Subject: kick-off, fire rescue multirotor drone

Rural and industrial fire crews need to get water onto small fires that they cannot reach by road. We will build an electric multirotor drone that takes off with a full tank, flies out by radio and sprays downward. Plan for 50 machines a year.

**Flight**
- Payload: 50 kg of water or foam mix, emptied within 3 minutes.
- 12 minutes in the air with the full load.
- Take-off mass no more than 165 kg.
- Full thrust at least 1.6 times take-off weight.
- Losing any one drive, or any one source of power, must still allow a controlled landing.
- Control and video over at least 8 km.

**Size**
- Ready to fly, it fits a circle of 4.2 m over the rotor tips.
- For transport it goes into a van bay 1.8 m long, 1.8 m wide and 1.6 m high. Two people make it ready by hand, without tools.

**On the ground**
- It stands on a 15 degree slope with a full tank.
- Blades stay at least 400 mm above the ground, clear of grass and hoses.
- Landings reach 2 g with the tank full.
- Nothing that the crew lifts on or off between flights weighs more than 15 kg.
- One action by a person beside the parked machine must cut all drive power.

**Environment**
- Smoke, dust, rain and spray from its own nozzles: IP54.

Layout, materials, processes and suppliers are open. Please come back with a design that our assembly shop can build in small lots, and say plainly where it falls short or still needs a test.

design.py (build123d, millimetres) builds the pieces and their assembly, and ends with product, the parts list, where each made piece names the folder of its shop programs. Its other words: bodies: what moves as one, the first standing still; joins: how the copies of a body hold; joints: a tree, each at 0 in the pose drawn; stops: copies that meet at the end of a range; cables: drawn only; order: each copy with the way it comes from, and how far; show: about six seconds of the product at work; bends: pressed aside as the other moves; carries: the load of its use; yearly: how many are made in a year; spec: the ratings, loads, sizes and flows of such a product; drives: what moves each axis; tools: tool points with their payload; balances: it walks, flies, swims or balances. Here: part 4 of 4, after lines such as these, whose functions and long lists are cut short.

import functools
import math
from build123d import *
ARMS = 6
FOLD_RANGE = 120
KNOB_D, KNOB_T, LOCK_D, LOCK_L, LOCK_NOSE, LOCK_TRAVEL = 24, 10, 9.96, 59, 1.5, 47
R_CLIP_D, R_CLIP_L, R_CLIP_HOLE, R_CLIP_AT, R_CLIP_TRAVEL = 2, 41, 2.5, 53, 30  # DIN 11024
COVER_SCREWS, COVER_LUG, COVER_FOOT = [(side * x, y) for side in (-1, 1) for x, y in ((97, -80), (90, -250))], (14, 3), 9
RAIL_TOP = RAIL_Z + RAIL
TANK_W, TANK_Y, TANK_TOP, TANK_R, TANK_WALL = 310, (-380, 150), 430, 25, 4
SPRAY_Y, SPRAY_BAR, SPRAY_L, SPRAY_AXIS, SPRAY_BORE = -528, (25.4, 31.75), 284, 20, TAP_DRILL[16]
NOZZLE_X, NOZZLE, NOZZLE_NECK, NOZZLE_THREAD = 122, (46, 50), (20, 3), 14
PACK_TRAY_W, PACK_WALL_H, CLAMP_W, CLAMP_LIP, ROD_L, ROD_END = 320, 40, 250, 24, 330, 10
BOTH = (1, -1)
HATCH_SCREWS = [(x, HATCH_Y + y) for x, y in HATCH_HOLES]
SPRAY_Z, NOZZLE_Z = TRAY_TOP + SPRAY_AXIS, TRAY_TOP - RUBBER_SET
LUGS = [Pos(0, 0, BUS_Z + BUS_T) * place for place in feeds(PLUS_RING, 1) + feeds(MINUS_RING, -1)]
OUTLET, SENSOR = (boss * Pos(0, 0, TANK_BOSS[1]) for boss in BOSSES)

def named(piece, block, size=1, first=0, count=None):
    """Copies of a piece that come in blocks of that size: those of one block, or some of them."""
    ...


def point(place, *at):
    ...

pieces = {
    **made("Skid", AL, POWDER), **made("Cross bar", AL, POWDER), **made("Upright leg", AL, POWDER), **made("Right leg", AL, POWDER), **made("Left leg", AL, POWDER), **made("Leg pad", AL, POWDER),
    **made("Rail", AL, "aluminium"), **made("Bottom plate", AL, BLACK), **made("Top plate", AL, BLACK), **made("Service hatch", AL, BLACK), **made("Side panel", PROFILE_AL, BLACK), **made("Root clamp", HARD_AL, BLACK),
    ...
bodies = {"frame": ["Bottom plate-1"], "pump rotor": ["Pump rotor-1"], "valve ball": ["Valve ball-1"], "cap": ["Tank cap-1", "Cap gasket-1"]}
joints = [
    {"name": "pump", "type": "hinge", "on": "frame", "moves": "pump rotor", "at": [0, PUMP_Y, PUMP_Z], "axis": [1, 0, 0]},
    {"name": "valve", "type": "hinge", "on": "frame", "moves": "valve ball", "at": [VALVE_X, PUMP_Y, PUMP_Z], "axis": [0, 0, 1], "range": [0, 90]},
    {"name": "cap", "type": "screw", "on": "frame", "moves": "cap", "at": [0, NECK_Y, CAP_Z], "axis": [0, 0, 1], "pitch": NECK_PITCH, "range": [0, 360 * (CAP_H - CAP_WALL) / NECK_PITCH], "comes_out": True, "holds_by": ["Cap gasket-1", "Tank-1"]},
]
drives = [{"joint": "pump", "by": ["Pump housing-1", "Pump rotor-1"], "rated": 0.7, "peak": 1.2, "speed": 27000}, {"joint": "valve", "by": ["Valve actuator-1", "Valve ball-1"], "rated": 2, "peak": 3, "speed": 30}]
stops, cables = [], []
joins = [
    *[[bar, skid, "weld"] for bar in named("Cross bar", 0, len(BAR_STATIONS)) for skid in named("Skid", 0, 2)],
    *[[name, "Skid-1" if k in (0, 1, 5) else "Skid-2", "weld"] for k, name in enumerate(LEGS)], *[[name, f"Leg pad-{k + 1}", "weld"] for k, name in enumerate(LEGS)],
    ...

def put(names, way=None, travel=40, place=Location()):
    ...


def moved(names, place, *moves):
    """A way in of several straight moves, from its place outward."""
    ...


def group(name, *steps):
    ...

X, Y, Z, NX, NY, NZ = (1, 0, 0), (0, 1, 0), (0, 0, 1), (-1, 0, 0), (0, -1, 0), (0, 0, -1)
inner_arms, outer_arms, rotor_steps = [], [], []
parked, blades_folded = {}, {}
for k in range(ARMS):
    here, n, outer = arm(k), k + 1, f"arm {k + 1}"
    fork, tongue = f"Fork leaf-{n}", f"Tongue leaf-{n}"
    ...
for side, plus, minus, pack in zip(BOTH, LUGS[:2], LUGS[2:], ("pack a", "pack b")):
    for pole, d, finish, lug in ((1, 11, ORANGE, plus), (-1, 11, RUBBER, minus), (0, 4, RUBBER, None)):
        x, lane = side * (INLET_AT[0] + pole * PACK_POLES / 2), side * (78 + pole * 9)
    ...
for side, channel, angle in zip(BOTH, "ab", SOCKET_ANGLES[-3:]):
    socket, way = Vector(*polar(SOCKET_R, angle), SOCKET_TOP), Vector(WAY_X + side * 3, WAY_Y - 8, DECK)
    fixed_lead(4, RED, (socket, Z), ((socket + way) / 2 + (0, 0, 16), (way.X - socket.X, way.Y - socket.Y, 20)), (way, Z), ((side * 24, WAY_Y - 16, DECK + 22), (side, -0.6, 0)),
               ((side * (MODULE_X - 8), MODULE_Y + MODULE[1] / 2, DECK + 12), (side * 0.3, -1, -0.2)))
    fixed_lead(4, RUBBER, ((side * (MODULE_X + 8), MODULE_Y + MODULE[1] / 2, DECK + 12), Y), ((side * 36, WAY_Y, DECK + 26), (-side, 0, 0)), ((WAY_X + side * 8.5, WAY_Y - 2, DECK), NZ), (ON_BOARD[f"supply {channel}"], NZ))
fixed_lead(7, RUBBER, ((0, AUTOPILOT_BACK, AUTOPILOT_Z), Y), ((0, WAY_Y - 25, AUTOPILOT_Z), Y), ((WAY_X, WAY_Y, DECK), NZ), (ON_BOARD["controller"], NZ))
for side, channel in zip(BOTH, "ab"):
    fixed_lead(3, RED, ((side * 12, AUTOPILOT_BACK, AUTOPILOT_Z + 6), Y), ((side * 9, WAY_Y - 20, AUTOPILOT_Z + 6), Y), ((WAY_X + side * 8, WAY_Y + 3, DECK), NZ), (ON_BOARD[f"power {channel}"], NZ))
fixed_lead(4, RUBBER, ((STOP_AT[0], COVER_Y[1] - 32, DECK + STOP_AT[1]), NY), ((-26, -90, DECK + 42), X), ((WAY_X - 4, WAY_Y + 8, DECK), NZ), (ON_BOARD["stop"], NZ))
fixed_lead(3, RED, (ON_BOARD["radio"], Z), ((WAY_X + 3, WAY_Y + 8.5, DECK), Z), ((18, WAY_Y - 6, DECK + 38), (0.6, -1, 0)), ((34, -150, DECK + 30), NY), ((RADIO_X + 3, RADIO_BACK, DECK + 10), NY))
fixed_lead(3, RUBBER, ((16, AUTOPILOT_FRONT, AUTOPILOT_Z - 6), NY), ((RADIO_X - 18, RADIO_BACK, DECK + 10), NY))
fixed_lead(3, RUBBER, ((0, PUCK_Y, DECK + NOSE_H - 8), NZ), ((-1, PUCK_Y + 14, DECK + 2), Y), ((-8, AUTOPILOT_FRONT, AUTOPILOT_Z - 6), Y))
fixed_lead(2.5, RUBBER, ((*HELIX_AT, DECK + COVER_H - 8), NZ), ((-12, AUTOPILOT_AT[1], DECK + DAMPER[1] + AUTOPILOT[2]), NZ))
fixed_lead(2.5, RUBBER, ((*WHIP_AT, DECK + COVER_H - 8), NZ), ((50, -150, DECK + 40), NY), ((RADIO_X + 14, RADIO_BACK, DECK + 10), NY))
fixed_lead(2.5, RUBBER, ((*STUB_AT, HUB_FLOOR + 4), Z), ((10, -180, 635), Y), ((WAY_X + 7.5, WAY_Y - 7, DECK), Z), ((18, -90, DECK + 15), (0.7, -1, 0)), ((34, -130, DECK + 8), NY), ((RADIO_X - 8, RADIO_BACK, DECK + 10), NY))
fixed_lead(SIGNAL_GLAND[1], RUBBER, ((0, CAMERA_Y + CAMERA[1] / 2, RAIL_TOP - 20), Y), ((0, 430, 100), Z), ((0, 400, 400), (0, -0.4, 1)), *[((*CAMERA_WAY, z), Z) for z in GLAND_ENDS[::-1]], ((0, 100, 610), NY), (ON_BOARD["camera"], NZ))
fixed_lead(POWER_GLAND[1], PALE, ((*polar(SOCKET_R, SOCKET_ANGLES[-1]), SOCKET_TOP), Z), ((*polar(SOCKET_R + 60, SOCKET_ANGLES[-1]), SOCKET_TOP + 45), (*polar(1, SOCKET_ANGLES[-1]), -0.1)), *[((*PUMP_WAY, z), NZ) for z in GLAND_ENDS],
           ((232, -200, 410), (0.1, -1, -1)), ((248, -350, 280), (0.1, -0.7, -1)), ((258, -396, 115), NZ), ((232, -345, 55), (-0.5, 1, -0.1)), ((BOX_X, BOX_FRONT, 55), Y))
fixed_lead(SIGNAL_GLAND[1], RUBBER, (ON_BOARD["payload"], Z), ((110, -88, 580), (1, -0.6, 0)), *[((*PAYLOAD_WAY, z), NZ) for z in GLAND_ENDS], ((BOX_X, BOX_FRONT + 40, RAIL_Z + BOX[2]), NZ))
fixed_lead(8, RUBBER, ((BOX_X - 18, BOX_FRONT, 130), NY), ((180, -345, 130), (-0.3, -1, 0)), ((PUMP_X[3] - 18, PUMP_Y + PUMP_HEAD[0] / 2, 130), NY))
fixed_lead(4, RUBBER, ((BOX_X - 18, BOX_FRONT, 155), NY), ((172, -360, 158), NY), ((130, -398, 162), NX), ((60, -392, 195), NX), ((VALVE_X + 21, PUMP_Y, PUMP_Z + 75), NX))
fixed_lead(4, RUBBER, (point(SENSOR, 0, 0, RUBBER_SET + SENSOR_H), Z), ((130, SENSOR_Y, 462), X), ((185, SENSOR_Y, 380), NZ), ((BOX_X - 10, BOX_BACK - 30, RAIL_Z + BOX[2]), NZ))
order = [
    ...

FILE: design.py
    group("cover", put("Avionics cover-1"), put(["Compass puck-1", "Helix aerial-1", "Whip aerial-1"], Z, 20), put(named("Aerial nut", 0, 3), NZ, 12), put("Stop button-1", Y, 45), put("Button nut-1", NY, 36)),
    group("deck", put("Top plate-1"), put("Grommet-1", Z, 10), put("Deck trim-1", Y, 15), put(["Hatch gasket-1", "Cover gasket-1"], Z, 10), put(named("Damper", 0, 4), Z, 15), put("Flight controller-1", Z, 20), put(named("Damper screw", 0, 4), Z, 20),
          put([*named("Pack inlet", 0, 2), *named("Power module", 0, 2), "Radio-1"], Z, 25), put(named("Deck screw", 0, 10), Z, 20)),
    put("@deck", Z, 60), put(named("Plate screw", 0, 48, 12), Z, 20), *[put(named(piece, 0, len(LUGS)), Z, 130) for piece in ("Feed lug", "Lug washer", "Lug screw")],
    put("Service hatch-1", Z, 20), put(named("Cover screw", 0, len(HATCH_SCREWS)), Z, 20), put("@cover", Z, 60), put(named("Cover screw", 0, len(HATCH_SCREWS + COVER_SCREWS), len(HATCH_SCREWS)), Z, 20), *rotor_steps,
    put("Battery mat-1", Z, ROD_L), moved(named("Battery", 0, 2), Location(), (0, 0, 12), (0, 260, 0)),
    group("hold-down", put("Battery clamp-1"), put("Battery mat-2", NZ, 40)), put("@hold-down", Z, 90), put("Wing nut-1", Z, 35), put(named("Pack plug", 0, 2), Z, 30),
]


def turning(turns):
    return {title: 360 * turns + angle for title, angle in parked.items()}


product = {
    "name": "Fire rescue multirotor drone",
    "yearly": 50,
    "pieces": pieces, "bodies": bodies, "joins": joins, "joints": joints, "stops": stops, "drives": drives, "cables": cables, "order": order,
    "tools": [{"on": "Tank-1", "at": [0, sum(TANK_Y) / 2, (RAIL_TOP + TANK_TOP) / 2], "payload_kg": 50}],
    "bends": [[f"Lock clip-{k + 1}", f"Lock pin-{k + 1}"] for k in range(ARMS)],
    "balances": True,
    "carries": [{"on": ["Tank-1"], "newtons": 500}],
    "show": [
        {"move": turning(1), "seconds": 0.8},
        {"move": {**turning(5), "valve": 90, "pump": 1440}, "seconds": 2, "steady": True},
        {"move": {**turning(6), "valve": 0, "pump": 1800}, "seconds": 0.8},
        {"move": {**blades_folded, **{f"clip {k + 1}": R_CLIP_TRAVEL for k in range(ARMS)}}, "seconds": 0.8},
        {"move": {f"lock {k + 1}": LOCK_TRAVEL for k in range(ARMS)}, "seconds": 0.5},
        {"move": {f"fold {k + 1}": FOLD_RANGE for k in range(ARMS)}, "seconds": 1.6},
    ],
    "spec": {
        "grams": 95000,
        "volts": 66.6, "watts": 23600, "ip": 54, "run_hours": 0.2,
        "flows": [{"of": "water", "bar": 4, "in": point(OUTLET, 0, 0, 5), "out": [side * NOZZLE_X, SPRAY_Y, NOZZLE_Z - NOZZLE[1] + 5], "open": {"valve": 90}, "shut": {"valve": 0}, "bore": 4} for side in BOTH],
    },
}
